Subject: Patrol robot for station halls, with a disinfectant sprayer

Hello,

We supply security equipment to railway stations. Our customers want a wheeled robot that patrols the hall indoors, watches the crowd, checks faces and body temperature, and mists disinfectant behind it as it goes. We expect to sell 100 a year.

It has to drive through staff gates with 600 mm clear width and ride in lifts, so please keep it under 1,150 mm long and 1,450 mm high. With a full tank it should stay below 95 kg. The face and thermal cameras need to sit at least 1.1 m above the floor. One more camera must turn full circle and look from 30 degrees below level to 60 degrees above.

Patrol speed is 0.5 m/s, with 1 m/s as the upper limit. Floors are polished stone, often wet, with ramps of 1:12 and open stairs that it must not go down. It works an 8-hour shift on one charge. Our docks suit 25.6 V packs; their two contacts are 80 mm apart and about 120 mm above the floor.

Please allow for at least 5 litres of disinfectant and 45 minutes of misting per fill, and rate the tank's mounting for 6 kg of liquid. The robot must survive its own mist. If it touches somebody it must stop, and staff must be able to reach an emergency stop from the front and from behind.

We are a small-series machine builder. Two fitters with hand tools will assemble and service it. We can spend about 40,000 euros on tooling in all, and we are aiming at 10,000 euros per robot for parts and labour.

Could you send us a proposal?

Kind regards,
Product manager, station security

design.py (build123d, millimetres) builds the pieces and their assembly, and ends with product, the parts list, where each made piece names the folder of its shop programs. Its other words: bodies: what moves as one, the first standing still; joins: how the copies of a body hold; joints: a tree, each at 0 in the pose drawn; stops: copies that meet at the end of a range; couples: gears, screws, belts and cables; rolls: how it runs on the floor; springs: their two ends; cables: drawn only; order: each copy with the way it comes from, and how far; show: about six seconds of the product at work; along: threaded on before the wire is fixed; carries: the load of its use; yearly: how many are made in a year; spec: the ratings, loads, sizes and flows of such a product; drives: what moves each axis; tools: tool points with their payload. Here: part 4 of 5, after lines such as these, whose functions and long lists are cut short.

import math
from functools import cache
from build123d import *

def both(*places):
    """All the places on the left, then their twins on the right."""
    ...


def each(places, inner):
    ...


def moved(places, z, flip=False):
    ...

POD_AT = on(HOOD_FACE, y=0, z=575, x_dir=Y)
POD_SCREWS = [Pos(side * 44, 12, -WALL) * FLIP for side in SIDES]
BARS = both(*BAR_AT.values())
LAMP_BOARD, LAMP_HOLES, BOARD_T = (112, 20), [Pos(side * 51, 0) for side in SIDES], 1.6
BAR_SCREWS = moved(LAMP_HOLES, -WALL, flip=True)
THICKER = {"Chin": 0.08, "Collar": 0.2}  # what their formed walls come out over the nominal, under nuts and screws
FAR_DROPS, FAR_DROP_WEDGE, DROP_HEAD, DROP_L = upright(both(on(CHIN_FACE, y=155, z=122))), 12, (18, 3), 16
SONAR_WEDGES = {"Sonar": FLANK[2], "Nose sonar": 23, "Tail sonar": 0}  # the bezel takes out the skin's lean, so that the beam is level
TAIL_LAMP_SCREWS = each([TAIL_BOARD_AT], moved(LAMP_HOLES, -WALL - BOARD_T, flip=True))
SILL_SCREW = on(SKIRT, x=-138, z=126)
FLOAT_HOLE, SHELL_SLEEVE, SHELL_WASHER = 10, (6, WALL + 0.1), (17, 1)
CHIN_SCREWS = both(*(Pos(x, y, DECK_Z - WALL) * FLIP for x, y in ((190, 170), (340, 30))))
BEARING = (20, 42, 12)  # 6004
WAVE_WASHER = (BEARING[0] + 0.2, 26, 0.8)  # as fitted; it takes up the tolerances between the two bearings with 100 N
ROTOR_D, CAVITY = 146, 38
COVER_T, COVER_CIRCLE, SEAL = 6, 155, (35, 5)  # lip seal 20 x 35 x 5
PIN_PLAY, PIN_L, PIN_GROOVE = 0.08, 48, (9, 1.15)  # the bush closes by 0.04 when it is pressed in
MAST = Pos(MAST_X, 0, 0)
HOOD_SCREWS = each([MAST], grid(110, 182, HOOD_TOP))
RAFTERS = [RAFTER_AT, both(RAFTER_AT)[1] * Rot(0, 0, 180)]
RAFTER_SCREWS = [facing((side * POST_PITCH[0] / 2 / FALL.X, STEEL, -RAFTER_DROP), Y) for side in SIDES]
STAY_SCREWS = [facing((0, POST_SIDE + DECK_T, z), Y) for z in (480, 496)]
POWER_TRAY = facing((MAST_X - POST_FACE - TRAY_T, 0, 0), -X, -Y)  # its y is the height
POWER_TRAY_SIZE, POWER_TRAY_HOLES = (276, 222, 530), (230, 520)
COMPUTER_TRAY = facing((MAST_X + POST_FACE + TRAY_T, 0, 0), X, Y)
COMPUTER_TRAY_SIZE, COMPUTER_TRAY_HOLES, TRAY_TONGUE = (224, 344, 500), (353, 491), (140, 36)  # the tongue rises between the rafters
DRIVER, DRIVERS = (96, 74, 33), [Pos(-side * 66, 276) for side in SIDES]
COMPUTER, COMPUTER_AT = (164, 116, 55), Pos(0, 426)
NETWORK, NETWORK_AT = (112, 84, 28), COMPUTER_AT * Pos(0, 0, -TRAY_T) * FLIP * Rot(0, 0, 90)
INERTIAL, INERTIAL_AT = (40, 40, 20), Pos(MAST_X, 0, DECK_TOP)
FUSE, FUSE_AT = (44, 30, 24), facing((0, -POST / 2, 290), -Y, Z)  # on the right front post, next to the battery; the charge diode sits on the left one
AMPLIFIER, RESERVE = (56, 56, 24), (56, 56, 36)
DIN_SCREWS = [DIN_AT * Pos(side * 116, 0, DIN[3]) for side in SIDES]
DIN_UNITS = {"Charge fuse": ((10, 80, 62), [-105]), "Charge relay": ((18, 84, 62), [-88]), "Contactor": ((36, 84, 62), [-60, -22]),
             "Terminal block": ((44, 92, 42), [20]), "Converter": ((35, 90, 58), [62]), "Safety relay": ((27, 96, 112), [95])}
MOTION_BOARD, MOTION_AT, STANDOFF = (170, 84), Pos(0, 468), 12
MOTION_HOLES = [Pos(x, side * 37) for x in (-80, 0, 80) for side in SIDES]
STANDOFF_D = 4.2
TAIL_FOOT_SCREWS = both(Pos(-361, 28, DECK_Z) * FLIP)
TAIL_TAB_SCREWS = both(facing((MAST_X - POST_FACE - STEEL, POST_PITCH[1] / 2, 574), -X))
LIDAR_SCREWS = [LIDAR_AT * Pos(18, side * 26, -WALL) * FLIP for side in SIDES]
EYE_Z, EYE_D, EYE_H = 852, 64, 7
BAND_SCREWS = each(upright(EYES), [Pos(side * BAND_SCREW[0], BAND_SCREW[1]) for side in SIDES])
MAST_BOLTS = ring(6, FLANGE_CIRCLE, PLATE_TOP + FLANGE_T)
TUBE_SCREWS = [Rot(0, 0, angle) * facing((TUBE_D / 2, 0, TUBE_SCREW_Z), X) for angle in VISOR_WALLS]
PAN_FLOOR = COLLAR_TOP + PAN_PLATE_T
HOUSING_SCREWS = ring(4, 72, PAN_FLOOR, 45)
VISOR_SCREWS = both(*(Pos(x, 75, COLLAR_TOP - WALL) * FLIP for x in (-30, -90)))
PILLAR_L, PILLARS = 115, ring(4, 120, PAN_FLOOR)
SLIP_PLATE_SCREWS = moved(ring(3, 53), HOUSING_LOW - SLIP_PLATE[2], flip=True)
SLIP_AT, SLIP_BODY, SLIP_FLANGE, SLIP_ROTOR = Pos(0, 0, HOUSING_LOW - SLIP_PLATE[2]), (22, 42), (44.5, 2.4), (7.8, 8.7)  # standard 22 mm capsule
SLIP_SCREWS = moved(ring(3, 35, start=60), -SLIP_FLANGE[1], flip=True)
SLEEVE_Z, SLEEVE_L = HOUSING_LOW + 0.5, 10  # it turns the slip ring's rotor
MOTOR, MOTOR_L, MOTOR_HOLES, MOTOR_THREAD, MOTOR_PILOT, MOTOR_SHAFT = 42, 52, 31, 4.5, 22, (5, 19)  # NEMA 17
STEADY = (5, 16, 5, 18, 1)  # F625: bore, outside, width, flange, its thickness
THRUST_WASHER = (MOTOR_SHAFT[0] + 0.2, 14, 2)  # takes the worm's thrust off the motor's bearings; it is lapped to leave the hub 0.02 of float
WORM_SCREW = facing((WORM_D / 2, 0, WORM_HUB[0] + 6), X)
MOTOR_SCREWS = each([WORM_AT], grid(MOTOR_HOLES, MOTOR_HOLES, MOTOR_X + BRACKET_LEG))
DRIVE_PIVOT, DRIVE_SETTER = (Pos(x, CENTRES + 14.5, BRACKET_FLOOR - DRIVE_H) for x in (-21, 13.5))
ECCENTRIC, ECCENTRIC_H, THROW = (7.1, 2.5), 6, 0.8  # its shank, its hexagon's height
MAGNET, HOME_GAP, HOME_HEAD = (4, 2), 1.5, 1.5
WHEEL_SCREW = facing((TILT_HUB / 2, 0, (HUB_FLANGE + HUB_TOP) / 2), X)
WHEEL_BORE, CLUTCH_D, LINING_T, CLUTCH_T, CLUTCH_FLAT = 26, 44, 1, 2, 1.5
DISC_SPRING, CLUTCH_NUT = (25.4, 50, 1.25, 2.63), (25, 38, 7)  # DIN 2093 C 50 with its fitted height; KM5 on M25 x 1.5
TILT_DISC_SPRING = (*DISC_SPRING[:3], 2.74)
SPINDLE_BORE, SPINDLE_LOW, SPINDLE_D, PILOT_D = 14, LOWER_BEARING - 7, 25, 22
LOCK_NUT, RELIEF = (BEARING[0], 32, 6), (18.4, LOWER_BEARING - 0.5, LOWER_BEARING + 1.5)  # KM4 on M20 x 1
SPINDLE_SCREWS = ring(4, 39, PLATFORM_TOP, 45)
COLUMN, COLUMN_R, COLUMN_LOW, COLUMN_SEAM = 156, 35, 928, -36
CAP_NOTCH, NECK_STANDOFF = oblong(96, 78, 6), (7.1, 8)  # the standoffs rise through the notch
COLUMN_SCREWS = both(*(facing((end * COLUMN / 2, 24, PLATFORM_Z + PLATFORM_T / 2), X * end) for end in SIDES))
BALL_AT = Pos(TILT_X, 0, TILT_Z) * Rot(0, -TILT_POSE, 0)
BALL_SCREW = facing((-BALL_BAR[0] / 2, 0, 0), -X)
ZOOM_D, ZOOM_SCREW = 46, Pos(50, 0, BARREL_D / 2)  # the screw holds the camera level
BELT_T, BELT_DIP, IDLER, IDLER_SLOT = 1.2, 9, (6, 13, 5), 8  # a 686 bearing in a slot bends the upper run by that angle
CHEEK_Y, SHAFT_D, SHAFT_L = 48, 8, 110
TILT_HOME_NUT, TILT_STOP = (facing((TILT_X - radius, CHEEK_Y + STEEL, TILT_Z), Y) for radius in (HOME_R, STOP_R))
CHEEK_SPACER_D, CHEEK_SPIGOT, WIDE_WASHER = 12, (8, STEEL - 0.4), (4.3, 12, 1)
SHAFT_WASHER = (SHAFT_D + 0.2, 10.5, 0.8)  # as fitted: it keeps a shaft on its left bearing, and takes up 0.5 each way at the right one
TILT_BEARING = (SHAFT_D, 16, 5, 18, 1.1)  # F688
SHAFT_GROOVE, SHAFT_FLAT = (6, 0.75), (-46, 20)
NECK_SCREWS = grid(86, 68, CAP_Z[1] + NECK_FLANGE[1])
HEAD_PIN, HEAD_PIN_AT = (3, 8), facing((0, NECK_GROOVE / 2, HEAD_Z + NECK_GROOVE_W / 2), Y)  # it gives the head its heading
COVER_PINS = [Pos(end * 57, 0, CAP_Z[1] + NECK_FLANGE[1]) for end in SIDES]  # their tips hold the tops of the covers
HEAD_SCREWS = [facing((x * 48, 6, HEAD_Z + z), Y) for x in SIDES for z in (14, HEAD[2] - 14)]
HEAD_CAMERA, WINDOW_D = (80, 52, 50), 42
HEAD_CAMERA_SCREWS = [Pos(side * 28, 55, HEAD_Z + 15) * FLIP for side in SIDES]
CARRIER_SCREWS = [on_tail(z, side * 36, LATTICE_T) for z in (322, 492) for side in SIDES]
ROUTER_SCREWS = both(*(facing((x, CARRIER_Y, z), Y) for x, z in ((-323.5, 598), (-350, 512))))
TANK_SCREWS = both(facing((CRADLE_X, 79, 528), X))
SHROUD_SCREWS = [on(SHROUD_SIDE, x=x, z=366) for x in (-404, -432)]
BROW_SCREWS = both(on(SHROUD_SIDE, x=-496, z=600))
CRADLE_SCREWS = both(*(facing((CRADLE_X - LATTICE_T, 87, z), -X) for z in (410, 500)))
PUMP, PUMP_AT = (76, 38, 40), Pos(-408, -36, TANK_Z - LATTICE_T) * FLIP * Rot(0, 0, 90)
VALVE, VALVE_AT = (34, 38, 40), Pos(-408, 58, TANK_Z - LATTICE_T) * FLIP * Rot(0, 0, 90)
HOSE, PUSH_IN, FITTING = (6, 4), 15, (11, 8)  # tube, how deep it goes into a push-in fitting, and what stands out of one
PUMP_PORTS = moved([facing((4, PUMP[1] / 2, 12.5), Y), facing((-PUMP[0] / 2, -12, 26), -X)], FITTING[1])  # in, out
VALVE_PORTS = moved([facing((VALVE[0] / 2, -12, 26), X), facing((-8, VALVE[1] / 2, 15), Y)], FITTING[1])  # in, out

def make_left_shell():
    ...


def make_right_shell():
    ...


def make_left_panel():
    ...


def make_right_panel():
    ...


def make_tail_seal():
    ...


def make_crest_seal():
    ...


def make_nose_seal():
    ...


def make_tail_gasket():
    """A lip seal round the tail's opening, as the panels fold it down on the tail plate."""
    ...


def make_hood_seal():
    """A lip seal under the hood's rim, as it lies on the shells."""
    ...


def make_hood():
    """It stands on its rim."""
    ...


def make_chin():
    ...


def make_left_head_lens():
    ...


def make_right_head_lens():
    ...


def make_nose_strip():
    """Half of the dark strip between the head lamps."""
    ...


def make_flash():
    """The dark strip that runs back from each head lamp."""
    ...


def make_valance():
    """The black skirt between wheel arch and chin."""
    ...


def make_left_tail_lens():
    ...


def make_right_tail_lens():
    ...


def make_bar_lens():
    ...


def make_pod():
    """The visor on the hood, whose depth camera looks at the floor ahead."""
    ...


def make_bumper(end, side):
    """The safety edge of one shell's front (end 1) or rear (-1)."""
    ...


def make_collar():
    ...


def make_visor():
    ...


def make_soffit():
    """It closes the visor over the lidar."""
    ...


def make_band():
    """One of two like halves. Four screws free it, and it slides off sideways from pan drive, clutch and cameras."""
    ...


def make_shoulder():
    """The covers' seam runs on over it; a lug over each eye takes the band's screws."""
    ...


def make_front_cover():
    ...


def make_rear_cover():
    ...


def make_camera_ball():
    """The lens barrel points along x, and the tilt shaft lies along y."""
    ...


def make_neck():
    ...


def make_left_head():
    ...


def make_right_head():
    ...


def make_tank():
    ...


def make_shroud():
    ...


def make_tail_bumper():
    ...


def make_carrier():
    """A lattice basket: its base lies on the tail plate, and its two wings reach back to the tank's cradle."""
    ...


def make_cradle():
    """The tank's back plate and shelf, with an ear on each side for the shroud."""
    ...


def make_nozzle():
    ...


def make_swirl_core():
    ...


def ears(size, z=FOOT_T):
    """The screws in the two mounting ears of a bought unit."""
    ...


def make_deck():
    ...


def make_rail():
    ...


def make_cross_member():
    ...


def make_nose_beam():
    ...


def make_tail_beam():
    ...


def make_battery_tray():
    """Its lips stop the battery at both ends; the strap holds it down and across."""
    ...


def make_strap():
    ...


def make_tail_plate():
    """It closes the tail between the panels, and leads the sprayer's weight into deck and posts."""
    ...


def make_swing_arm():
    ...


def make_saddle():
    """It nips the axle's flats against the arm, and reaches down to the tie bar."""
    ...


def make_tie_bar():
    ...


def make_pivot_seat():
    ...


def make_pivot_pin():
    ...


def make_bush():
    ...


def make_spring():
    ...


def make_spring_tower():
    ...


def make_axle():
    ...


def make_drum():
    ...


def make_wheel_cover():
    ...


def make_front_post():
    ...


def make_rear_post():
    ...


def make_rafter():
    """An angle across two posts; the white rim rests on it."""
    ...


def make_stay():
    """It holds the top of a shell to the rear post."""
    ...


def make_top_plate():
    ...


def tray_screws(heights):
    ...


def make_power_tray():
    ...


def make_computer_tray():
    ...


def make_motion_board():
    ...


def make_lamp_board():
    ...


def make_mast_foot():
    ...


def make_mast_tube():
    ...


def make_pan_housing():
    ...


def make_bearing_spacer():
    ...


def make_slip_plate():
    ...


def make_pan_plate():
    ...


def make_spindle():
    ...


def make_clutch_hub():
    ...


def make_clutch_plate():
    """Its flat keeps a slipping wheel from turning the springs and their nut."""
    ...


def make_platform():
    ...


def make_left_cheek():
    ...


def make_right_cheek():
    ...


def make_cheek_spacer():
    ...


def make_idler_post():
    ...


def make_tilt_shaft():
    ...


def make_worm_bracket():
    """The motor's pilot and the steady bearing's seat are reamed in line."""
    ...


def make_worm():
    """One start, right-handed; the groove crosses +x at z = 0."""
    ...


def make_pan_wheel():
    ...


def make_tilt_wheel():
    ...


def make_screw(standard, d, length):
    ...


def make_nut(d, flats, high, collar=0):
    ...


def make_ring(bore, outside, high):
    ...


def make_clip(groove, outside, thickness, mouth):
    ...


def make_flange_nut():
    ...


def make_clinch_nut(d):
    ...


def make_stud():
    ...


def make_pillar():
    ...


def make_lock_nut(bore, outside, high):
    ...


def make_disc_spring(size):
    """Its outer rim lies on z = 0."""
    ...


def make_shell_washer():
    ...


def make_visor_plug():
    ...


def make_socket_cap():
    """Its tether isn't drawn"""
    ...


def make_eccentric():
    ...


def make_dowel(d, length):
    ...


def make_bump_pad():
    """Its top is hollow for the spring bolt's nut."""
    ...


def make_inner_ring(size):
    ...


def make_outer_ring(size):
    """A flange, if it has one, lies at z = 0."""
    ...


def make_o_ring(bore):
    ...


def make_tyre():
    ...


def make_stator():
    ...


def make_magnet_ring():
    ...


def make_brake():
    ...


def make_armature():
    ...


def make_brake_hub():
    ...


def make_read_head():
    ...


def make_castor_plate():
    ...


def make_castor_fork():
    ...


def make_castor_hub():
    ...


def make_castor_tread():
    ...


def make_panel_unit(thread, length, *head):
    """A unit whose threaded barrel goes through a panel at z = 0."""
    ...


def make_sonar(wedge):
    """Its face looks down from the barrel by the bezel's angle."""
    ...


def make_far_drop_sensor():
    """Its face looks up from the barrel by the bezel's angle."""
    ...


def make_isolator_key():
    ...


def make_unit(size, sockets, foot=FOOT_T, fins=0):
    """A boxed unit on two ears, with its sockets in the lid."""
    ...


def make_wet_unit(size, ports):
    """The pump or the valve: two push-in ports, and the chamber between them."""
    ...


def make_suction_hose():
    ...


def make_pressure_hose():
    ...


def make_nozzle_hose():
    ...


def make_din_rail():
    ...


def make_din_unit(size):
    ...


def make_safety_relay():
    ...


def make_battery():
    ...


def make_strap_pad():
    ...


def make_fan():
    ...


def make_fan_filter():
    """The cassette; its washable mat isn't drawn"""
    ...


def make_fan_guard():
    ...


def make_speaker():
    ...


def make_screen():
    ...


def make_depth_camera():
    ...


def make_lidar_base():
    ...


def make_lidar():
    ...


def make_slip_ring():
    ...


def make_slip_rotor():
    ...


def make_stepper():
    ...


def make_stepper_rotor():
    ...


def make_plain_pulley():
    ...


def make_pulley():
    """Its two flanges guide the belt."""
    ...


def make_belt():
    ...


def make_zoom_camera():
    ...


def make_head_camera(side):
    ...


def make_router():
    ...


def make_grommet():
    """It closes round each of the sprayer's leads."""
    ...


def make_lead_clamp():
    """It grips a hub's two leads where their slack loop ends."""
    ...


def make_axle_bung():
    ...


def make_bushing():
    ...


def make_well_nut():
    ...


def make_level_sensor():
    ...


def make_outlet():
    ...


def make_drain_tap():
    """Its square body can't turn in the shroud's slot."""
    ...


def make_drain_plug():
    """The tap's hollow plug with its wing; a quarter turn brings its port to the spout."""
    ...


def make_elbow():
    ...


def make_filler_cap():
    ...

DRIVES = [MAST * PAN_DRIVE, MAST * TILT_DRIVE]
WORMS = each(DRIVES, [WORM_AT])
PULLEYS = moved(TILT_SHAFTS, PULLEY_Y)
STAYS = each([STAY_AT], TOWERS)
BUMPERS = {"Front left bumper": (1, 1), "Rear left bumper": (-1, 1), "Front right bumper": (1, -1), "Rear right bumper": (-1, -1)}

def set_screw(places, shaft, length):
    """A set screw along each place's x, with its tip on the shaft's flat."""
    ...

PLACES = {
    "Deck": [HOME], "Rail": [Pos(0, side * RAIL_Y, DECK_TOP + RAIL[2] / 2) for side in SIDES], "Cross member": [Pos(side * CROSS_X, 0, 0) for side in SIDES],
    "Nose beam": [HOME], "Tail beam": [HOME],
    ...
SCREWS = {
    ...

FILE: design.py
    "Tray screw": ("ISO7380", 5, 12, each([POWER_TRAY], tray_screws(POWER_TRAY_HOLES)) + each([COMPUTER_TRAY], tray_screws(COMPUTER_TRAY_HOLES))),
    "Driver screw": ("ISO7380", 4, 8, each(PLACES["Wheel driver"], ears(DRIVER))),
    "Rail screw": ("ISO7380", 4, 6, each([POWER_TRAY], DIN_SCREWS)),
    "Board screw": ("ISO7380", 3, 8, each(PLACES["Motion board"], moved(MOTION_HOLES, BOARD_T))),
    "Computer screw": ("ISO7380", 4, 8, each(PLACES["Computer"], ears(COMPUTER)) + each(PLACES["Network switch"], ears(NETWORK))),
    "Tail foot screw": ("ISO4762", 6, 16, TAIL_FOOT_SCREWS),
    "Tail tab screw": ("ISO7380", 5, 12, TAIL_TAB_SCREWS),
    "Rafter screw": ("ISO7380", 5, 16, each(RAFTERS, RAFTER_SCREWS)),
    "Stay screw": ("ISO7380", 5, 16, each(STAYS, STAY_SCREWS)),
    "Chin screw": ("ISO7380", 4, 8, CHIN_SCREWS),
    "Shell screw": ("ISO7380", 4, 10, moved(PLACES["Shell washer"], SHELL_SLEEVE[1] + SHELL_WASHER[1])),
    "Sill screw": ("ISO7380", 4, 8, both(SILL_SCREW)),
    "Tail lamp screw": ("TAPPING", 2.2, 9.5, both(*TAIL_LAMP_SCREWS)),
    "Hood screw": ("ISO7380", 5, 10, HOOD_SCREWS),
    "Lens screw": ("TAPPING", 2.9, 13, each(BARS, BAR_SCREWS)),
    "Pod screw": ("TAPPING", 2.9, 13, each([POD_AT], POD_SCREWS)),
    "Mast bolt": ("ISO4762", 8, 25, each([MAST], MAST_BOLTS)),
    "Tube screw": ("ISO7380", 5, 12, each([MAST], TUBE_SCREWS)),
    "Slip plate screw": ("ISO4762", 3, 10, each([MAST], SLIP_PLATE_SCREWS)),
    "Slip ring screw": ("ISO7380", 4, 8, each([MAST * SLIP_AT], SLIP_SCREWS)),
    "Lidar screw": ("ISO7380", 5, 12, each([MAST], moved(LIDAR_SCREWS, THICKER["Collar"]))),
    "Housing screw": ("ISO10642", 5, 12, each([MAST], HOUSING_SCREWS)),
    "Visor screw": ("ISO7380", 4, 8, each([MAST], VISOR_SCREWS)),
    "Shoulder screw": ("ISO7380", 4, 12, each([MAST], moved(PILLARS, COLUMN_LOW - 1 - PAN_FLOOR))),
    "Band screw": ("TAPPING", 2.9, 9.5, each([MAST], BAND_SCREWS)),
    "Motor screw": ("ISO4762", 3, 10, each(DRIVES, MOTOR_SCREWS)),
    "Drive screw": ("ISO10642", 4, 10, each(DRIVES, [DRIVE_PIVOT])),
    "Eccentric screw": ("ISO4762", 5, 16, moved(PLACES["Eccentric"], ECCENTRIC_H)),
    "Idler screw": ("ISO7380", 4, 12, moved(PLACES["Idler washer"], WIDE_WASHER[2])),
    "Spacer screw": ("ISO7380", 4, 10, moved(PLACES["Spacer washer"], WIDE_WASHER[2])),
    "Stop screw": ("ISO7380", 6, 20, [MAST * TILT_STOP]),
    "Worm set screw": ("ISO4026", 3, 4, set_screw(moved(WORMS, WORM_SCREW.position.Z), MOTOR_SHAFT[0], 4)),
    "Pulley set screw": ("ISO4026", 4, 8, set_screw(PULLEYS, SHAFT_D, 8)),
    "Wheel set screw": ("ISO4026", 4, 6, set_screw(moved(DRIVES[1:], WHEEL_SCREW.position.Z), SHAFT_D, 6)),
    "Cross screw": ("ISO4762", 3, 25, [MAST * BALL_AT * BALL_SCREW]),
    "Zoom screw": ("ISO10642", 3, 20, [MAST * BALL_AT * ZOOM_SCREW]),
    "Platform screw": ("ISO7380", 4, 12, each([MAST], SPINDLE_SCREWS)),
    "Cheek screw": ("ISO7380", 4, 10, moved(PLACES["Cheek washer"], WIDE_WASHER[2])),
    "Column screw": ("ISO7380", 3, 8, each([MAST], COLUMN_SCREWS)),
    "Neck screw": ("ISO7380", 4, 12, each([MAST], NECK_SCREWS)),
    "Cap screw": ("ISO7380", 4, 10, each([MAST], COVER_PINS)),
    "Head camera screw": ("ISO4762", 4, 12, each([MAST], both(*HEAD_CAMERA_SCREWS))),
    "Head screw": ("TAPPING", 3.5, 16, each([MAST], HEAD_SCREWS)),
    "Carrier screw": ("ISO7380", 6, 10, CARRIER_SCREWS),
    "Router screw": ("ISO7380", 4, 8, ROUTER_SCREWS),
    "Cradle screw": ("ISO7380", 5, 8, CRADLE_SCREWS),
    "Tank screw": ("ISO7380", 5, 16, TANK_SCREWS),
    "Brow screw": ("ISO7380", 5, 16, BROW_SCREWS),
    "Shroud screw": ("ISO7380", 4, 8, both(*SHROUD_SCREWS)),
}
PLACES.update({name: row[3] for name, row in SCREWS.items()})

# name: thread, pitch, length of the barrel, then the head's corners
PANEL_UNITS = {
    "Drop sensor": (12, 1, DROP_L, (DROP_HEAD[0], 0), DROP_HEAD), "Charge contact": (12, 1, 20, (28, 0), (28, 6, 3)), "Head lamp": (12, 1, 20, (20, 0), (20, 2.4, 1)),
    "Microphone": (12, 1, 16, (28, 0), (28, 5, 2)), "Ring camera": (22, 1.5, 26, (EYE_D, 0), (EYE_D - 8, EYE_H, 1.5), (46, EYE_H), (40, 4), (32, 4), (32, 6), (20, 6), (16, 8.5)),
    "Charge socket": (22, 1.5, 30, (34, 0), (34, 8, 2)), "Isolator": (22, 1.5, 36, (38, 0), (34, 10, 2), (7.1, 10), (7.1, 4.05), (12.1, 4.05), (12.1, 0.95)),
    "Stop button": (22, 1.5, 40, (30, 0), (30, 8), (20, 8), (20, 16), (40, 16), (40, 28, 6)), "Rear stop button": (22, 1.5, 40, (26, 0), (26, 6), (18, 6), (18, 11), (28, 11), (28, 20, 5)),
    "Release switch": (22, 1.5, 30, (28, 0), (28, 3, 1), (18, 3), (18, 4)),
    "Power button": (22, 1.5, 30, (26, 0), (26, 3), (19, 3), (19, 5)), "Reset button": (22, 1.5, 30, (26, 0), (26, 3), (19, 3), (19, 5)),
    "Long aerial": (6, 1, 9, (11, 0), (11, 22), (6, 30), (6, 44), (3, 48), (3, 182)), "Short aerial": (6, 1, 9, (11, 0), (11, 22), (6, 30), (5, 102)),
    "Home sensor": (6, 1, 16, (9, 0), (9, HOME_HEAD)),
}

# name: size, sockets
BOXES = {"Inertial unit": (INERTIAL, 1), "Fuse holder": (FUSE, 2), "Charge diode": (FUSE, 2), "Wheel driver": (DRIVER, 6), "Computer": (COMPUTER, 8),
         "Amplifier": (AMPLIFIER, 3), "Reserve pack": (RESERVE, 2), "Network switch": (NETWORK, 7), "Pump": (PUMP, 1), "Valve": (VALVE, 1)}


def screw(name):
    return make_screw(*SCREWS[name][:3])


def panel_unit(name):
    thread, _, length, *head = PANEL_UNITS[name]
    return make_panel_unit(thread, length, *head)


if __name__ == "__main__":
    assembly = Compound(children=[
        PLACES["Deck"][0] * make_deck(),  # Deck-1
        *[at * make_rail() for at in PLACES["Rail"]],  # Rail
        *[at * make_cross_member() for at in PLACES["Cross member"]],  # Cross member
        PLACES["Nose beam"][0] * make_nose_beam(),  # Nose beam-1
        PLACES["Tail beam"][0] * make_tail_beam(),  # Tail beam-1
        *[at * make_castor_plate() for at in PLACES["Castor plate"]],  # Castor plate
        *[at * make_castor_fork() for at in PLACES["Castor fork"]],  # Castor fork
        *[at * make_castor_hub() for at in PLACES["Castor hub"]],  # Castor hub
        *[at * make_castor_tread() for at in PLACES["Castor tread"]],  # Castor tread
        *[at * make_nut(8, 13, 6.8, 9.2) for at in PLACES["Castor nut"]],  # Castor nut
        *[at * make_swing_arm() for at in PLACES["Swing arm"]],  # Swing arm
        *[at * make_saddle() for at in PLACES["Saddle"]],  # Saddle
        PLACES["Tie bar"][0] * make_tie_bar(),  # Tie bar-1
        *[at * make_pivot_seat() for at in PLACES["Pivot seat"]],  # Pivot seat
        *[at * make_pivot_pin() for at in PLACES["Pivot pin"]],  # Pivot pin
        *[at * make_bush() for at in PLACES["Bush"]],  # Bush
        *[at * make_clip(PIN_GROOVE[0], 18.5, 1.1, 7.6) for at in PLACES["Pivot clip"]],  # Pivot clip
        *[at * make_spring() for at in PLACES["Spring"]],  # Spring
        *[at * make_spring_tower() for at in PLACES["Spring tower"]],  # Spring tower
        *[at * make_nut(8, 13, 6.8) for at in PLACES["Bolt nut"]],  # Bolt nut
        *[at * make_bump_pad() for at in PLACES["Bump pad"]],  # Bump pad
        *[at * make_flange_nut() for at in PLACES["Droop nut"]],  # Droop nut
        *[at * make_nut(6, 10, 5.2, 7) for at in PLACES["Tower nut"]],  # Tower nut
        *[at * make_lead_clamp() for at in PLACES["Lead clamp"]],  # Lead clamp
        *[at * make_axle_bung() for at in PLACES["Axle bung"]],  # Axle bung
        *[at * make_axle() for at in PLACES["Axle"]],  # Axle
        *[at * make_drum() for at in PLACES["Drum"]],  # Drum
        *[at * make_wheel_cover() for at in PLACES["Wheel cover"]],  # Wheel cover
        *[at * make_tyre() for at in PLACES["Tyre"]],  # Tyre
        *[at * make_stator() for at in PLACES["Stator"]],  # Stator
        *[at * make_magnet_ring() for at in PLACES["Magnet ring"]],  # Magnet ring
        *[at * make_brake() for at in PLACES["Brake"]],  # Brake
        *[at * make_armature() for at in PLACES["Brake armature"]],  # Brake armature
        *[at * make_brake_hub() for at in PLACES["Brake hub"]],  # Brake hub
        *[at * make_read_head() for at in PLACES["Encoder head"]],  # Encoder head
        *[at * make_ring(56, 78, 3) for at in PLACES["Encoder ring"]],  # Encoder ring
        *[at * make_ring(BEARING[0], *SEAL) for at in PLACES["Lip seal"]],  # Lip seal
        *[at * make_o_ring(ROTOR_D - 3) for at in PLACES["O-ring"]],  # O-ring
        *[at * make_inner_ring(BEARING) for at in PLACES["Wheel bearing inner"]],  # Wheel bearing inner
        *[at * make_outer_ring(BEARING) for at in PLACES["Wheel bearing outer"]],  # Wheel bearing outer
        *[at * make_ring(*WAVE_WASHER) for at in PLACES["Wave washer"]],  # Wave washer
        *[at * make_fan_filter() for at in PLACES["Fan filter"]],  # Fan filter
        *[at * make_fan() for at in PLACES["Fan"]],  # Fan
        *[at * make_fan_guard() for at in PLACES["Fan guard"]],  # Fan guard
        *[at * make_speaker() for at in PLACES["Speaker"]],  # Speaker
        PLACES["Inertial unit"][0] * make_unit(*BOXES["Inertial unit"]),  # Inertial unit-1
        PLACES["Amplifier"][0] * make_unit(*BOXES["Amplifier"]),  # Amplifier-1
        PLACES["Reserve pack"][0] * make_unit(*BOXES["Reserve pack"]),  # Reserve pack-1
        *[at * make_far_drop_sensor() for at in PLACES["Far drop sensor"]],  # Far drop sensor
        *[at * panel_unit("Drop sensor") for at in PLACES["Drop sensor"]],  # Drop sensor
        *[at * make_nut(12, 18, 6) for at in PLACES["Drop sensor nut"]],  # Drop sensor nut
        PLACES["Battery tray"][0] * make_battery_tray(),  # Battery tray-1
        PLACES["Battery"][0] * make_battery(),  # Battery-1
        PLACES["Battery strap"][0] * make_strap(),  # Battery strap-1
        *[at * make_strap_pad() for at in PLACES["Strap pad"]],  # Strap pad
        *[at * make_front_post() for at in PLACES["Front post"]],  # Front post
        *[at * make_rear_post() for at in PLACES["Rear post"]],  # Rear post
        *[at * make_rafter() for at in PLACES["Rafter"]],  # Rafter
        *[at * make_stay() for at in PLACES["Stay"]],  # Stay
        PLACES["Top plate"][0] * make_top_plate(),  # Top plate-1
        PLACES["Tail plate"][0] * make_tail_plate(),  # Tail plate-1
        PLACES["Tail gasket"][0] * make_tail_gasket(),  # Tail gasket-1
        PLACES["Grommet"][0] * make_grommet(),  # Grommet-1
        *[at * make_nut(6, 10, 5.2, 7) for at in PLACES["Tail foot nut"]],  # Tail foot nut
        *[at * make_clinch_nut(6) for at in PLACES["Carrier nut"]],  # Carrier nut
        PLACES["Power tray"][0] * make_power_tray(),  # Power tray-1
        *[at * make_unit(*BOXES["Wheel driver"], fins=7) for at in PLACES["Wheel driver"]],  # Wheel driver
        PLACES["DIN rail"][0] * make_din_rail(),  # DIN rail-1
        PLACES["Fuse holder"][0] * make_unit(*BOXES["Fuse holder"]),  # Fuse holder-1
        PLACES["Charge diode"][0] * make_unit(*BOXES["Charge diode"]),  # Charge diode-1
        PLACES["Charge fuse"][0] * make_din_unit(DIN_UNITS["Charge fuse"][0]),  # Charge fuse-1
        PLACES["Charge relay"][0] * make_din_unit(DIN_UNITS["Charge relay"][0]),  # Charge relay-1
        *[at * make_din_unit(DIN_UNITS["Contactor"][0]) for at in PLACES["Contactor"]],  # Contactor
        PLACES["Terminal block"][0] * make_din_unit(DIN_UNITS["Terminal block"][0]),  # Terminal block-1
        PLACES["Converter"][0] * make_din_unit(DIN_UNITS["Converter"][0]),  # Converter-1
        PLACES["Safety relay"][0] * make_safety_relay(),  # Safety relay-1
        *[at * make_ring(3, STANDOFF_D, STANDOFF) for at in PLACES["Standoff"]],  # Standoff
        PLACES["Motion board"][0] * make_motion_board(),  # Motion board-1
        PLACES["Computer tray"][0] * make_computer_tray(),  # Computer tray-1
        PLACES["Computer"][0] * make_unit(*BOXES["Computer"], fins=14),  # Computer-1
        PLACES["Network switch"][0] * make_unit(*BOXES["Network switch"]),  # Network switch-1
        PLACES["Chin"][0] * make_chin(),  # Chin-1
        *[at * panel_unit("Charge contact") for at in PLACES["Charge contact"]],  # Charge contact
        *[at * make_nut(12, 18, 6) for at in PLACES["Contact nut"]],  # Contact nut
        PLACES["Left shell"][0] * make_left_shell(),  # Left shell-1
        PLACES["Right shell"][0] * make_right_shell(),  # Right shell-1
        PLACES["Left panel"][0] * make_left_panel(),  # Left panel-1
        PLACES["Right panel"][0] * make_right_panel(),  # Right panel-1
        PLACES["Tail seal"][0] * make_tail_seal(),  # Tail seal-1
        PLACES["Crest seal"][0] * make_crest_seal(),  # Crest seal-1
        PLACES["Nose seal"][0] * make_nose_seal(),  # Nose seal-1
        *[at * make_shell_washer() for at in PLACES["Shell washer"]],  # Shell washer
        PLACES["Left head lens"][0] * make_left_head_lens(),  # Left head lens-1
        PLACES["Right head lens"][0] * make_right_head_lens(),  # Right head lens-1
        PLACES["Left tail lens"][0] * make_left_tail_lens(),  # Left tail lens-1
        PLACES["Right tail lens"][0] * make_right_tail_lens(),  # Right tail lens-1
        *[at * make_nose_strip() for at in PLACES["Nose strip"]],  # Nose strip
        *[at * make_flash() for at in PLACES["Flash"]],  # Flash
        *[at * make_valance() for at in PLACES["Valance"]],  # Valance
        PLACES["Front left bumper"][0] * make_bumper(*BUMPERS["Front left bumper"]),  # Front left bumper-1
        PLACES["Rear left bumper"][0] * make_bumper(*BUMPERS["Rear left bumper"]),  # Rear left bumper-1
        PLACES["Front right bumper"][0] * make_bumper(*BUMPERS["Front right bumper"]),  # Front right bumper-1
        PLACES["Rear right bumper"][0] * make_bumper(*BUMPERS["Rear right bumper"]),  # Rear right bumper-1
        *[at * make_sonar(SONAR_WEDGES["Sonar"]) for at in PLACES["Sonar"]],  # Sonar
        *[at * make_sonar(SONAR_WEDGES["Nose sonar"]) for at in PLACES["Nose sonar"]],  # Nose sonar
        *[at * make_nut(12, 18, 6) for at in PLACES["Sonar nut"]],  # Sonar nut
        *[at * panel_unit("Head lamp") for at in PLACES["Head lamp"]],  # Head lamp
        *[at * make_nut(12, 18, 6) for at in PLACES["Head lamp nut"]],  # Head lamp nut
        *[at * make_lamp_board() for at in PLACES["Tail lamp board"]],  # Tail lamp board
        PLACES["Charge socket"][0] * panel_unit("Charge socket"),  # Charge socket-1
        PLACES["Socket cap"][0] * make_socket_cap(),  # Socket cap-1
        PLACES["Isolator"][0] * panel_unit("Isolator"),  # Isolator-1
        PLACES["Isolator key"][0] * make_isolator_key(),  # Isolator key-1
        *[at * make_nut(22, 27, 4) for at in PLACES["Tail nut"]],  # Tail nut
        PLACES["Hood"][0] * make_hood(),  # Hood-1
        PLACES["Hood seal"][0] * make_hood_seal(),  # Hood seal-1
        PLACES["Screen"][0] * make_screen(),  # Screen-1
        PLACES["Pod"][0] * make_pod(),  # Pod-1
        PLACES["Depth camera"][0] * make_depth_camera(),  # Depth camera-1
        *[at * make_bar_lens() for at in PLACES["Red lens"]],  # Red lens
        *[at * make_bar_lens() for at in PLACES["Blue lens"]],  # Blue lens
        *[at * make_lamp_board() for at in PLACES["Bar lamp board"]],  # Bar lamp board
        PLACES["Stop button"][0] * panel_unit("Stop button"),  # Stop button-1
        PLACES["Stop button nut"][0] * make_nut(22, 27, 4),  # Stop button nut-1
        PLACES["Rear stop button"][0] * panel_unit("Rear stop button"),  # Rear stop button-1
        PLACES["Release switch"][0] * panel_unit("Release switch"),  # Release switch-1
        PLACES["Power button"][0] * panel_unit("Power button"),  # Power button-1
        PLACES["Reset button"][0] * panel_unit("Reset button"),  # Reset button-1
        *[at * make_nut(22, 27, 4) for at in PLACES["Button nut"]],  # Button nut
        PLACES["Mast foot"][0] * make_mast_foot(),  # Mast foot-1
        PLACES["Mast tube"][0] * make_mast_tube(),  # Mast tube-1
        *[at * make_nut(8, 13, 6.8, 9.2) for at in PLACES["Mast nut"]],  # Mast nut
        PLACES["Pan housing"][0] * make_pan_housing(),  # Pan housing-1
        PLACES["Spindle"][0] * make_spindle(),  # Spindle-1
        *[at * make_inner_ring(BEARING) for at in PLACES["Pan bearing inner"]],  # Pan bearing inner
        *[at * make_outer_ring(BEARING) for at in PLACES["Pan bearing outer"]],  # Pan bearing outer
        PLACES["Bearing spacer"][0] * make_bearing_spacer(),  # Bearing spacer-1
        PLACES["Lock nut"][0] * make_lock_nut(*LOCK_NUT),  # Lock nut-1
        *[at * make_ring(WHEEL_BORE + 0.2, CLUTCH_D, LINING_T) for at in PLACES["Clutch lining"]],  # Clutch lining
        PLACES["Clutch hub"][0] * make_clutch_hub(),  # Clutch hub-1
        *[at * make_clutch_plate() for at in PLACES["Clutch plate"]],  # Clutch plate
        *[at * make_disc_spring(DISC_SPRING) for at in PLACES["Clutch spring"]],  # Clutch spring
        *[at * make_disc_spring(TILT_DISC_SPRING) for at in PLACES["Tilt clutch spring"]],  # Tilt clutch spring
        *[at * make_lock_nut(*CLUTCH_NUT) for at in PLACES["Clutch nut"]],  # Clutch nut
        PLACES["Slip plate"][0] * make_slip_plate(),  # Slip plate-1
        PLACES["Slip ring"][0] * make_slip_ring(),  # Slip ring-1
        PLACES["Slip ring rotor"][0] * make_slip_rotor(),  # Slip ring rotor-1
        PLACES["Sleeve"][0] * make_ring(SLIP_ROTOR[0] - 0.3, SPINDLE_BORE + 0.4, SLEEVE_L),  # Sleeve-1
        PLACES["Collar"][0] * make_collar(),  # Collar-1
        PLACES["Visor"][0] * make_visor(),  # Visor-1
        *[at * make_visor_plug() for at in PLACES["Visor plug"]],  # Visor plug
        PLACES["Soffit"][0] * make_soffit(),  # Soffit-1
        *[at * make_pillar() for at in PLACES["Pillar"]],  # Pillar
        PLACES["Lidar base"][0] * make_lidar_base(),  # Lidar base-1
        PLACES["Lidar"][0] * make_lidar(),  # Lidar-1
        PLACES["Pan plate"][0] * make_pan_plate(),  # Pan plate-1
        *[at * make_band() for at in PLACES["Band"]],  # Band
        PLACES["Shoulder"][0] * make_shoulder(),  # Shoulder-1
        *[at * panel_unit("Ring camera") for at in PLACES["Ring camera"]],  # Ring camera
        *[at * make_nut(22, 27, 4) for at in PLACES["Ring camera nut"]],  # Ring camera nut
        PLACES["Microphone"][0] * panel_unit("Microphone"),  # Microphone-1
        PLACES["Microphone nut"][0] * make_nut(12, 18, 6),  # Microphone nut-1
        *[at * make_worm_bracket() for at in PLACES["Worm bracket"]],  # Worm bracket
        *[at * make_worm() for at in PLACES["Worm"]],  # Worm
        *[at * make_stepper() for at in PLACES["Stepper"]],  # Stepper
        *[at * make_stepper_rotor() for at in PLACES["Stepper rotor"]],  # Stepper rotor
        *[at * make_inner_ring(STEADY) for at in PLACES["Worm bearing inner"]],  # Worm bearing inner
        *[at * make_outer_ring(STEADY) for at in PLACES["Worm bearing outer"]],  # Worm bearing outer
        *[at * make_ring(*THRUST_WASHER) for at in PLACES["Thrust washer"]],  # Thrust washer
        *[at * panel_unit("Home sensor") for at in PLACES["Home sensor"]],  # Home sensor
        *[at * make_nut(6, 10, 3) for at in PLACES["Home sensor nut"]],  # Home sensor nut
        *[at * make_eccentric() for at in PLACES["Eccentric"]],  # Eccentric
        PLACES["Pan wheel"][0] * make_pan_wheel(),  # Pan wheel-1
        PLACES["Tilt wheel"][0] * make_tilt_wheel(),  # Tilt wheel-1
        *[at * make_ring(0, *MAGNET) for at in PLACES["Home magnet"]],  # Home magnet
        PLACES["Platform"][0] * make_platform(),  # Platform-1
        PLACES["Left cheek"][0] * make_left_cheek(),  # Left cheek-1
        PLACES["Right cheek"][0] * make_right_cheek(),  # Right cheek-1
        *[at * make_cheek_spacer() for at in PLACES["Cheek spacer"]],  # Cheek spacer
        *[at * make_ring(*WIDE_WASHER) for at in PLACES["Spacer washer"]],  # Spacer washer
        *[at * make_ring(*WIDE_WASHER) for at in PLACES["Cheek washer"]],  # Cheek washer
        *[at * make_tilt_shaft() for at in PLACES["Tilt shaft"]],  # Tilt shaft
        PLACES["Pulley"][0] * make_pulley(),  # Pulley-1
        PLACES["Plain pulley"][0] * make_plain_pulley(),  # Plain pulley-1
        PLACES["Belt"][0] * make_belt(),  # Belt-1
        PLACES["Idler inner"][0] * make_inner_ring(IDLER),  # Idler inner-1
        PLACES["Idler outer"][0] * make_outer_ring(IDLER),  # Idler outer-1
        PLACES["Idler post"][0] * make_idler_post(),  # Idler post-1
        PLACES["Idler washer"][0] * make_ring(*WIDE_WASHER),  # Idler washer-1
        *[at * make_inner_ring(TILT_BEARING) for at in PLACES["Tilt bearing inner"]],  # Tilt bearing inner
        *[at * make_outer_ring(TILT_BEARING) for at in PLACES["Tilt bearing outer"]],  # Tilt bearing outer
        *[at * make_ring(*SHAFT_WASHER) for at in PLACES["Shaft washer"]],  # Shaft washer
        *[at * make_clip(SHAFT_GROOVE[0], 12, 0.7, 5.2) for at in PLACES["Shaft clip"]],  # Shaft clip
        PLACES["Camera ball"][0] * make_camera_ball(),  # Camera ball-1
        PLACES["Zoom camera"][0] * make_zoom_camera(),  # Zoom camera-1
        PLACES["Ball window"][0] * make_ring(0, 62.8, 2),  # Ball window-1
        PLACES["Front cover"][0] * make_front_cover(),  # Front cover-1
        PLACES["Rear cover"][0] * make_rear_cover(),  # Rear cover-1
        *[at * make_ring(4, *NECK_STANDOFF) for at in PLACES["Neck standoff"]],  # Neck standoff
        PLACES["Neck"][0] * make_neck(),  # Neck-1
        PLACES["Head pin"][0] * make_dowel(*HEAD_PIN),  # Head pin-1
        PLACES["Left head"][0] * make_left_head(),  # Left head-1
        PLACES["Right head"][0] * make_right_head(),  # Right head-1
        PLACES["Thermal camera"][0] * make_head_camera(1),  # Thermal camera-1
        PLACES["Face camera"][0] * make_head_camera(-1),  # Face camera-1
        PLACES["Thermal window"][0] * make_ring(0, WINDOW_D - 0.2, 1.5),  # Thermal window-1
        PLACES["Face window"][0] * make_ring(0, WINDOW_D - 0.2, 1.5),  # Face window-1
        PLACES["Carrier"][0] * make_carrier(),  # Carrier-1
        PLACES["Router"][0] * make_router(),  # Router-1
        PLACES["Long aerial"][0] * panel_unit("Long aerial"),  # Long aerial-1
        PLACES["Short aerial"][0] * panel_unit("Short aerial"),  # Short aerial-1
        *[at * make_nut(6, 10, 3) for at in PLACES["Aerial nut"]],  # Aerial nut
        PLACES["Cradle"][0] * make_cradle(),  # Cradle-1
        PLACES["Tank"][0] * make_tank(),  # Tank-1
        PLACES["Filler cap"][0] * make_filler_cap(),  # Filler cap-1
        PLACES["Outlet"][0] * make_outlet(),  # Outlet-1
        PLACES["Drain tap"][0] * make_drain_tap(),  # Drain tap-1
        PLACES["Drain plug"][0] * make_drain_plug(),  # Drain plug-1
        PLACES["Level sensor"][0] * make_level_sensor(),  # Level sensor-1
        *[at * make_bushing() for at in PLACES["Bushing"]],  # Bushing
        *[at * make_well_nut() for at in PLACES["Well nut"]],  # Well nut
        *[at * make_clinch_nut(4) for at in PLACES["Shroud nut"]],  # Shroud nut
        *[at * make_clinch_nut(5) for at in PLACES["Cradle nut"]],  # Cradle nut
        *[at * make_stud() for at in PLACES["Stud"]],  # Stud
        *[at * make_nut(4, 7, 3.2, 5) for at in PLACES["Pump nut"]],  # Pump nut
        PLACES["Pump"][0] * make_wet_unit(PUMP, PUMP_PORTS),  # Pump-1
        PLACES["Valve"][0] * make_wet_unit(VALVE, VALVE_PORTS),  # Valve-1
        PLACES["Shroud"][0] * make_shroud(),  # Shroud-1
        PLACES["Tail bumper"][0] * make_tail_bumper(),  # Tail bumper-1
        *[at * make_sonar(SONAR_WEDGES["Tail sonar"]) for at in PLACES["Tail sonar"]],  # Tail sonar
        *[at * make_nut(12, 18, 6) for at in PLACES["Tail sonar nut"]],  # Tail sonar nut
        PLACES["Nozzle"][0] * make_nozzle(),  # Nozzle-1
        PLACES["Elbow"][0] * make_elbow(),  # Elbow-1
        PLACES["Swirl core"][0] * make_swirl_core(),  # Swirl core-1
        PLACES["Nozzle seal"][0] * make_o_ring(5),  # Nozzle seal-1
        PLACES["Nozzle nut"][0] * make_nut(10, 16, 5),  # Nozzle nut-1
        PLACES["Suction hose"][0] * make_suction_hose(),  # Suction hose-1
        PLACES["Pressure hose"][0] * make_pressure_hose(),  # Pressure hose-1
        PLACES["Nozzle hose"][0] * make_nozzle_hose(),  # Nozzle hose-1
        *[at * screw("Castor bolt") for at in PLACES["Castor bolt"]],  # Castor bolt
        *[at * screw("Seat screw") for at in PLACES["Seat screw"]],  # Seat screw
        *[at * screw("Saddle screw") for at in PLACES["Saddle screw"]],  # Saddle screw
        *[at * screw("Tie bolt") for at in PLACES["Tie bolt"]],  # Tie bolt
        *[at * screw("Spring bolt") for at in PLACES["Spring bolt"]],  # Spring bolt
        *[at * screw("Tower screw") for at in PLACES["Tower screw"]],  # Tower screw
        *[at * screw("Stator screw") for at in PLACES["Stator screw"]],  # Stator screw
        *[at * screw("Hub screw") for at in PLACES["Hub screw"]],  # Hub screw
        *[at * screw("Cover screw") for at in PLACES["Cover screw"]],  # Cover screw
        *[at * screw("Fan screw") for at in PLACES["Fan screw"]],  # Fan screw
        PLACES["Earth screw"][0] * screw("Earth screw"),  # Earth screw-1
        *[at * screw("Deck unit screw") for at in PLACES["Deck unit screw"]],  # Deck unit screw
        *[at * screw("Strap screw") for at in PLACES["Strap screw"]],  # Strap screw
        *[at * screw("Post foot screw") for at in PLACES["Post foot screw"]],  # Post foot screw
        *[at * screw("Post head screw") for at in PLACES["Post head screw"]],  # Post head screw
        *[at * screw("Tray screw") for at in PLACES["Tray screw"]],  # Tray screw
        *[at * screw("Driver screw") for at in PLACES["Driver screw"]],  # Driver screw
        *[at * screw("Rail screw") for at in PLACES["Rail screw"]],  # Rail screw
        *[at * screw("Board screw") for at in PLACES["Board screw"]],  # Board screw
        *[at * screw("Computer screw") for at in PLACES["Computer screw"]],  # Computer screw
        *[at * screw("Tail foot screw") for at in PLACES["Tail foot screw"]],  # Tail foot screw
        *[at * screw("Tail tab screw") for at in PLACES["Tail tab screw"]],  # Tail tab screw
        *[at * screw("Rafter screw") for at in PLACES["Rafter screw"]],  # Rafter screw
        *[at * screw("Stay screw") for at in PLACES["Stay screw"]],  # Stay screw
        *[at * screw("Chin screw") for at in PLACES["Chin screw"]],  # Chin screw
        *[at * screw("Shell screw") for at in PLACES["Shell screw"]],  # Shell screw
        *[at * screw("Sill screw") for at in PLACES["Sill screw"]],  # Sill screw
        *[at * screw("Tail lamp screw") for at in PLACES["Tail lamp screw"]],  # Tail lamp screw
        *[at * screw("Hood screw") for at in PLACES["Hood screw"]],  # Hood screw
        *[at * screw("Lens screw") for at in PLACES["Lens screw"]],  # Lens screw
        *[at * screw("Pod screw") for at in PLACES["Pod screw"]],  # Pod screw
        *[at * screw("Mast bolt") for at in PLACES["Mast bolt"]],  # Mast bolt
        *[at * screw("Tube screw") for at in PLACES["Tube screw"]],  # Tube screw
        *[at * screw("Slip plate screw") for at in PLACES["Slip plate screw"]],  # Slip plate screw
        *[at * screw("Slip ring screw") for at in PLACES["Slip ring screw"]],  # Slip ring screw
        *[at * screw("Lidar screw") for at in PLACES["Lidar screw"]],  # Lidar screw
        *[at * screw("Housing screw") for at in PLACES["Housing screw"]],  # Housing screw
        *[at * screw("Visor screw") for at in PLACES["Visor screw"]],  # Visor screw
        *[at * screw("Shoulder screw") for at in PLACES["Shoulder screw"]],  # Shoulder screw
        *[at * screw("Motor screw") for at in PLACES["Motor screw"]],  # Motor screw
        *[at * screw("Drive screw") for at in PLACES["Drive screw"]],  # Drive screw
        *[at * screw("Eccentric screw") for at in PLACES["Eccentric screw"]],  # Eccentric screw
        *[at * screw("Band screw") for at in PLACES["Band screw"]],  # Band screw
        *[at * screw("Fuse screw") for at in PLACES["Fuse screw"]],  # Fuse screw
        PLACES["Idler screw"][0] * screw("Idler screw"),  # Idler screw-1
        *[at * screw("Spacer screw") for at in PLACES["Spacer screw"]],  # Spacer screw
        PLACES["Stop screw"][0] * screw("Stop screw"),  # Stop screw-1
        PLACES["Zoom screw"][0] * screw("Zoom screw"),  # Zoom screw-1
        *[at * screw("Worm set screw") for at in PLACES["Worm set screw"]],  # Worm set screw
        *[at * screw("Pulley set screw") for at in PLACES["Pulley set screw"]],  # Pulley set screw
        PLACES["Wheel set screw"][0] * screw("Wheel set screw"),  # Wheel set screw-1
        PLACES["Cross screw"][0] * screw("Cross screw"),  # Cross screw-1
        *[at * screw("Platform screw") for at in PLACES["Platform screw"]],  # Platform screw
        *[at * screw("Cheek screw") for at in PLACES["Cheek screw"]],  # Cheek screw
        *[at * screw("Column screw") for at in PLACES["Column screw"]],  # Column screw
        *[at * screw("Neck screw") for at in PLACES["Neck screw"]],  # Neck screw
        *[at * screw("Cap screw") for at in PLACES["Cap screw"]],  # Cap screw
        *[at * screw("Head camera screw") for at in PLACES["Head camera screw"]],  # Head camera screw
        *[at * screw("Head screw") for at in PLACES["Head screw"]],  # Head screw
        *[at * screw("Carrier screw") for at in PLACES["Carrier screw"]],  # Carrier screw
        *[at * screw("Router screw") for at in PLACES["Router screw"]],  # Router screw
        *[at * screw("Cradle screw") for at in PLACES["Cradle screw"]],  # Cradle screw
        *[at * screw("Tank screw") for at in PLACES["Tank screw"]],  # Tank screw
        *[at * screw("Brow screw") for at in PLACES["Brow screw"]],  # Brow screw
        *[at * screw("Shroud screw") for at in PLACES["Shroud screw"]],  # Shroud screw
    ])


# ---------------------------------------------------------------- the product

S235, ALU, SHEET_ALU = "mild steel S235", "aluminium 6061-T6", "aluminium 5052-H32"
WHITE, BLACK, ZINC, BARE = "#f1f2f4 paint", "#1c1d20 paint", "zinc steel", "aluminium"
WHITE_ABS, BLACK_ABS, RED, RUBBER = "#f1f2f4 plastic", "#1c1d20 plastic", "#b3201c plastic", "black rubber"

# material, finish: pieces
MADE = {
    (S235, BLACK): ["Deck", "Rail", "Cross member", "Nose beam", "Tail beam", "Spring tower", "Tail plate", "Battery tray", "Carrier"],
    (S235, ZINC): ["Battery strap", "Rafter", "Stay", "Slip plate", "Left cheek", "Right cheek"],
    ("steel C45", "steel"): ["Axle", "Pivot pin", "Worm"],
    ("stainless steel 303", "stainless steel"): ["Tilt shaft", "Idler post", "Nozzle", "Swirl core"],
    ("stainless steel 304", "stainless steel"): ["Cradle", "Clutch plate"],
    ("spring steel", "blackened steel"): ["Spring"],
    ("phosphor bronze", "bronze"): ["Bush", "Pan wheel", "Tilt wheel"],
    (ALU, BLACK): ["Drum", "Wheel cover", "Swing arm", "Saddle", "Tie bar", "Pivot seat"],
    (ALU, BARE): ["Front post", "Rear post", "Top plate", "Mast foot", "Mast tube", "Pan housing", "Pan plate", "Platform", "Worm bracket", "Bearing spacer", "Cheek spacer", "Clutch hub"],
    ("aluminium 7075-T6", BARE): ["Spindle"],  # a push of 200 N on the head bends it with 150 MPa
    (ALU, WHITE): ["Neck"],
    (SHEET_ALU, BARE): ["Power tray", "Computer tray"],
    ("ABS", WHITE_ABS): ["Left shell", "Right shell", "Shroud", "Collar", "Visor", "Soffit"],
    ("ABS", BLACK_ABS): ["Left panel", "Right panel", "Hood", "Chin", "Flash", "Nose strip", "Valance", "Band"],
    ("HDPE", BLACK_ABS): ["Tank"],
    ("PA12", WHITE): ["Shoulder", "Front cover", "Rear cover", "Camera ball", "Left head", "Right head"],
    ("PA12", BLACK): ["Pod"],
    ("resin", "#9aa0b0 plastic"): ["Left head lens", "Right head lens"],
    ("resin", RED): ["Left tail lens", "Right tail lens", "Red lens"],
    ("resin", "#2a3cf0 plastic"): ["Blue lens"],
    ("FR4", "green plastic"): ["Motion board", "Bar lamp board", "Tail lamp board"],
}
SHARED = {"Red lens": "bar_lens", "Blue lens": "bar_lens", "Bar lamp board": "lamp_board", "Tail lamp board": "lamp_board", "Tilt wheel": "pan_wheel"}
STANDARD = {
    "ISO7040 M8": ["Castor nut", "Mast nut"], "ISO7040 M6": ["Tower nut", "Tail foot nut"], "ISO10511 M4": ["Pump nut"],
    "ISO4032 M8": ["Bolt nut"], "ISO4035 M10x1": ["Nozzle nut"], "ISO2338 3x8": ["Head pin"], "BEARING 686": ["Idler inner", "Idler outer"],
    "CLINCH M5": ["Cradle nut"], "CLINCH M6": ["Carrier nut"], "ISO4035 M6": ["Aerial nut", "Home sensor nut"],
    "ISO4035 M12x1": ["Drop sensor nut", "Contact nut", "Sonar nut", "Tail sonar nut", "Head lamp nut", "Microphone nut"],
    "DIN6799 9": ["Pivot clip"], "DIN6799 6": ["Shaft clip"], "ORING 143x1.5": ["O-ring"], "STANDOFF M3x12": ["Standoff"],
    "STANDOFF M4x8": ["Neck standoff"], "ORING 5x1.5": ["Nozzle seal"],
    "MAGNET 4x2": ["Home magnet"], "BEARING 6004": ["Wheel bearing inner", "Wheel bearing outer", "Pan bearing inner", "Pan bearing outer"],
}
# what is bought: its pieces, each with finish and grams
BOUGHT = {
    "plate castor 75 mm, double ball race, 80 kg": {"Castor plate": (ZINC, 230), "Castor fork": ("blackened steel", 200), "Castor hub": (BLACK_ABS, 70), "Castor tread": ("#8d9092 rubber", 60)},
    "frameless outer-rotor servo motor 24 V 250 W, 10 N m, 20 magnets, with Hall sensors": {"Stator": ("copper", 1150), "Magnet ring": ("steel", 450)},
    "spring-applied brake 24 V, 11 W to lift and 3 W to hold, 10 N m, with back plate and preset air gap": {"Brake": ("blackened steel", 560), "Brake armature": ("steel", 35)},
    "splined flange hub 66 x 7.5, 12 teeth, from the brake's maker": {"Brake hub": ("steel", 105)},
    "wave spring washer 20 x 26 x 0.3, free height 2": {"Wave washer": ("blackened steel", 1)},
    "wave spring washer 8 x 10.5 x 0.15, free height 1.5": {"Shaft washer": ("blackened steel", 0.1)},
    "wide washer ISO 7093 M4": dict.fromkeys(("Spacer washer", "Cheek washer", "Idler washer"), (ZINC, 0.8)),
    "shoulder washer M4, sleeve 6 x 3.6, flange 17, stainless steel, white": {"Shell washer": (WHITE, 2)},
    "magnetic ring encoder 5 V, 4096 counts": {"Encoder head": (BLACK_ABS, 6), "Encoder ring": ("blackened steel", 30)},
    "solid rubber tyre 200 x 50": {"Tyre": (RUBBER, 560)},
    "lip seal 20 x 35 x 5 NBR": {"Lip seal": (RUBBER, 5)},
    "rubber buffer 22 x 58, hollow": {"Bump pad": (RUBBER, 21)},
    "flange lock nut DIN 6926 M8, nylon insert": {"Droop nut": (ZINC, 7)},
    "self-clinching nut M4, hardened stainless steel, for stainless sheet": {"Shroud nut": ("stainless steel", 0.7)},
    "self-clinching stud M4 x 12, hardened stainless steel, for stainless sheet": {"Stud": ("stainless steel", 1.2)},
    "hexagon spacer M4 x 115, male and female": {"Pillar": (BARE, 13)},
    "fan 60 x 25, 12 V 2 W": {"Fan": (BLACK_ABS, 55)},
    "fan filter cassette 60 x 10 with washable mat": {"Fan filter": (BLACK_ABS, 14)},
    "wire finger guard 60": {"Fan guard": ("chrome", 6)},
    "loudspeaker 8 ohm 10 W": {"Speaker": (BLACK_ABS, 180)},
    "class D audio amplifier 24 V, 2 x 10 W into 8 ohm": {"Amplifier": ("#30343a paint", 80)},
    "LiFePO4 buffer module 24 V 0.6 Ah, 1 A, with charger, protection board and thermistor": {"Reserve pack": ("#23406e plastic", 190)},
    "nine-axis inertial sensor 5 V": {"Inertial unit": ("#c8601c paint", 50)},
    "infrared time-of-flight drop sensor M12, 5 V, range 0.6 m": {"Drop sensor": (BLACK_ABS, 14)},
    f"laser time-of-flight drop sensor M12, 5 V, range 2 m, bezel of {FAR_DROP_WEDGE} degrees": {"Far drop sensor": (BLACK_ABS, 15)},
    "LiFePO4 battery 25.6 V 50 Ah with protection board, thermistor, remote switch input, CAN and touch-proof sockets": {"Battery": ("#23406e plastic", 10800)},
    "self-adhesive pad 50 x 25 x 6, EPDM foam": {"Strap pad": (RUBBER, 1.2)},
    "slit sealing grommet 28 for six cables, rubber EPDM": {"Grommet": (RUBBER, 6)},
    **{f"self-adhesive T-profile 20 x 4, EPDM foam, for the {name.lower()}": {name: ("#d5d7dc rubber", grams)} for name, grams in (("Tail seal", 4), ("Crest seal", 3), ("Nose seal", 6))},
    "self-adhesive lip profile 8 x 7, rubber EPDM, 800 long": {"Tail gasket": (RUBBER, 14)},
    "self-adhesive lip profile 4 x 6, rubber EPDM, 1550 long": {"Hood seal": (RUBBER, 18)},
    "blanking plug for a hole of 12, rubber EPDM, white": {"Visor plug": ("#f1f2f4 rubber", 0.5)},
    "tethered sealing cap 34, rubber EPDM": {"Socket cap": (RUBBER, 5)},
    "slit rubber clamp with push-in stud, for two cables": {"Lead clamp": (RUBBER, 4)},
    "slit rubber sealing insert 12.5, for two cables": {"Axle bung": (RUBBER, 1)},
    "servo driver 24 V, 15 A, 30 A peak, CAN, with passive encoder loop-through, brake output that drops to half voltage, and brake release input": {"Wheel driver": ("#30343a paint", 320)},
    "top-hat rail EN 60715 35 x 7.5, 250 long": {"DIN rail": (ZINC, 90)},
    "covered bolt-down fuse holder with fuse 40 A": {"Fuse holder": (BLACK_ABS, 60)},
    "fuse terminal with fuse 10 A, clip for 35 mm rail": {"Charge fuse": ("#d8d8d2 plastic", 35)},
    "ideal diode module 40 V 20 A, potted": {"Charge diode": (BLACK_ABS, 45)},
    "relay 24 V 20 A, normally open, clip for 35 mm rail": {"Charge relay": ("#d8d8d2 plastic", 110)},
    "contactor 24 V 63 A, force-guided, shrouded terminals, clip for 35 mm rail": {"Contactor": ("#d8d8d2 plastic", 240)},
    "fused terminal block, 16 ways, clip for 35 mm rail": {"Terminal block": ("grey plastic", 130)},
    "DC converter 24 V to 12 V 100 W, clip for 35 mm rail": {"Converter": ("#3a5f9e plastic", 220)},
    "programmable two-channel safety relay 24 V with speed monitor and CAN, clip for 35 mm rail": {"Safety relay": ("#e8c520 plastic", 190)},
    "fanless computer 12 V 35 W": {"Computer": ("#30343a paint", 1300)},
    "Ethernet switch 12 V 4 W, six ports with power over Ethernet": {"Network switch": ("#30343a paint", 260)},
    "charge contact M12, 10 A, insulated": {"Charge contact": ("copper", 40)},
    **{f"hollow safety edge 22 x 18, overtravel 10, two channels, {name.lower()}": {name: (RUBBER, 150)} for name in BUMPERS},
    "hollow safety edge 22 x 18, overtravel 10, two channels, white, tail bumper": {"Tail bumper": ("#f1f2f4 rubber", 85)},

    **{f"ultrasonic sensor M12, 5 V, bezel of {wedge} degrees": {name: ("#b4b6ba plastic", 12)} for name, wedge in SONAR_WEDGES.items()},
    "LED lamp M12, 24 V 2 W": {"Head lamp": ("chrome", 15)},
    "charge socket M22, 10 A": {"Charge socket": (BLACK_ABS, 30)},
    "battery isolator switch M22, 50 A": {"Isolator": (WHITE_ABS, 60), "Isolator key": (RED, 5)},
    "panel nut M22 x 1.5": {"Tail nut": (BLACK_ABS, 2), "Button nut": (BLACK_ABS, 2), "Stop button nut": (BLACK_ABS, 2), "Ring camera nut": (BLACK_ABS, 2)},
    "5.5-inch touch display 12 V 4 W, module 136 x 78 behind a glass 150 x 96": {"Screen": ("#8fbfdc plastic", 220)},
    "stereo depth camera 5 V 2 W": {"Depth camera": ("#101114 plastic", 60)},
    "emergency stop button 22 mm, head 40, two NC contacts": {"Stop button": (RED, 55)},
    "emergency stop button 22 mm, head 28, two NC contacts": {"Rear stop button": (RED, 45)},
    "key switch 22 mm, one NO and one NC contact": {"Release switch": ("#4a4c52 plastic", 45)},
    "power push button 22 mm": {"Power button": (WHITE_ABS, 25)},
    "reset push button 22 mm": {"Reset button": ("#24508c plastic", 25)},
    "bearing lock nut KM4, M20 x 1, self-locking": {"Lock nut": ("blackened steel", 19)},
    "bearing lock nut KM5, M25 x 1.5, self-locking": {"Clutch nut": ("blackened steel", 25)},
    "disc spring DIN 2093 C 50, 50 x 25.4 x 1.25, free height 2.85": dict.fromkeys(("Clutch spring", "Tilt clutch spring"), ("blackened steel", 14)),
    "friction washer 26 x 44 x 1": {"Clutch lining": ("#5a4a3c plastic", 2)},
    "eccentric spacer, bore 5, hexagon 10 x 6, throw 0.8": {"Eccentric": ("stainless steel", 4)},
    "capsule slip ring 22 mm, 24 ways with Ethernet, 2 A": {"Slip ring": (BLACK_ABS, 45), "Slip ring rotor": (BLACK_ABS, 8)},
    "rubber sleeve 14 x 7.5 x 10": {"Sleeve": (RUBBER, 1)},
    "bronze thrust washer 5 x 14 x 2": {"Thrust washer": ("bronze", 2)},
    "16-line lidar 12 V 9 W": {"Lidar base": ("#d5d7dc paint", 250), "Lidar": ("#16323c plastic", 590)},
    "wide-angle camera M22, 12 V 1 W": {"Ring camera": ("#34363b plastic", 35)},
    "microphone M12": {"Microphone": (BLACK_ABS, 15)},
    "stepper motor NEMA 17 with encoder, 24 V 1.2 A, 0.4 N m": {"Stepper": ("blackened steel", 260), "Stepper rotor": ("steel", 70)},
    "flanged ball bearing F625": {"Worm bearing inner": ("steel", 2), "Worm bearing outer": ("steel", 4)},
    "flanged ball bearing F688": {"Tilt bearing inner": ("steel", 2), "Tilt bearing outer": ("steel", 4)},
    "Hall sensor M6, 5 V": {"Home sensor": ("brass", 4)},
    "timing pulley 3MGT, 32 teeth, bore 8, two flanges": {"Pulley": (BARE, 16)},
    "timing pulley 3MGT, 32 teeth, bore 8, no flanges": {"Plain pulley": (BARE, 14)},
    "timing belt 3MGT 264 x 6": {"Belt": (RUBBER, 4)},
    "zoom camera module 1920 x 1080, 12 V 3 W": {"Zoom camera": (BLACK_ABS, 150)},
    "tinted glass disc 63 x 2": {"Ball window": ("#15171c plastic", 16)},
    "chalcogenide glass disc 42 x 1.5": {"Thermal window": ("#15171c plastic", 9)},
    "tinted glass disc 42 x 1.5": {"Face window": ("#15171c plastic", 5)},
    "thermal camera 400 x 300, 12 V 3 W": {"Thermal camera": (BLACK_ABS, 280)},
    "face camera 1920 x 1080, 12 V 3 W": {"Face camera": (BLACK_ABS, 240)},
    "outdoor 5G router 12 V 8 W": {"Router": ("#cdd5de plastic", 850)},
    "whip aerial 5G, M6": {"Long aerial": ("#4a4c52 plastic", 20)},
    "whip aerial Wi-Fi, M6": {"Short aerial": ("#4a4c52 plastic", 14)},
    "vented bung 40, rubber EPDM": {"Filler cap": (RUBBER, 16)},
    "tank bushing 16 x 12, rubber EPDM": {"Bushing": (RUBBER, 2)},
    "closed-end well nut M5, rubber EPDM with brass thread": {"Well nut": (RUBBER, 3)},
    "tank outlet with strainer, stem 12, push-in 6": {"Outlet": ("white plastic", 8)},
    "quarter-turn drain tap, PP, stem 12, bore 6": {"Drain tap": ("white plastic", 14), "Drain plug": ("white plastic", 3)},
    "optical level sensor 5 V with lamp, stem 12": {"Level sensor": ("#e0302c plastic", 8)},
    "diaphragm pump 24 V 12 W with bypass at 3 bar": {"Pump": (BLACK_ABS, 260)},
    "solenoid valve 24 V 4 W, normally closed": {"Valve": ("white plastic", 90)},
    "push-in elbow M10 x 1, 6, stainless steel": {"Elbow": ("stainless steel", 20)},
    "PU tube 6 x 4, 63 long": {"Suction hose": ("white plastic", 2)},
    "PU tube 6 x 4, 53 long": {"Pressure hose": ("white plastic", 1)},
    "PU tube 6 x 4, 400 long": {"Nozzle hose": ("white plastic", 8)},
}
HOSES = {"Suction hose": ("Outlet", "Pump"), "Pressure hose": ("Pump", "Valve"), "Nozzle hose": ("Valve", "Elbow")}
WINDOWS, SEAM_SEALS = ("Thermal window", "Face window"), ("Tail seal", "Crest seal", "Nose seal")
BRIGHT = ("Sill screw", "Shroud screw", "Brow screw", "Column screw", "Neck screw", "Cap screw", "Band screw")  # their heads show
MORE = {**dict.fromkeys(HOSES, {"tube": HOSE[0], "flexible": True}), **dict.fromkeys((*WINDOWS, "Ball window"), {"material": "glass"}),
        **dict.fromkeys((*BRIGHT, "Nozzle nut"), {"finish": "stainless steel"}), "Shell screw": {"finish": WHITE}, **dict.fromkeys((*SEAM_SEALS, "Strap pad"), {"material": "foam"})}


def thread(male, d, pitch, at, depth):
    return {"male": male, "d": d, "pitch": pitch, "from": list(at.position), "to": list((at * Pos(0, 0, -depth)).position)}
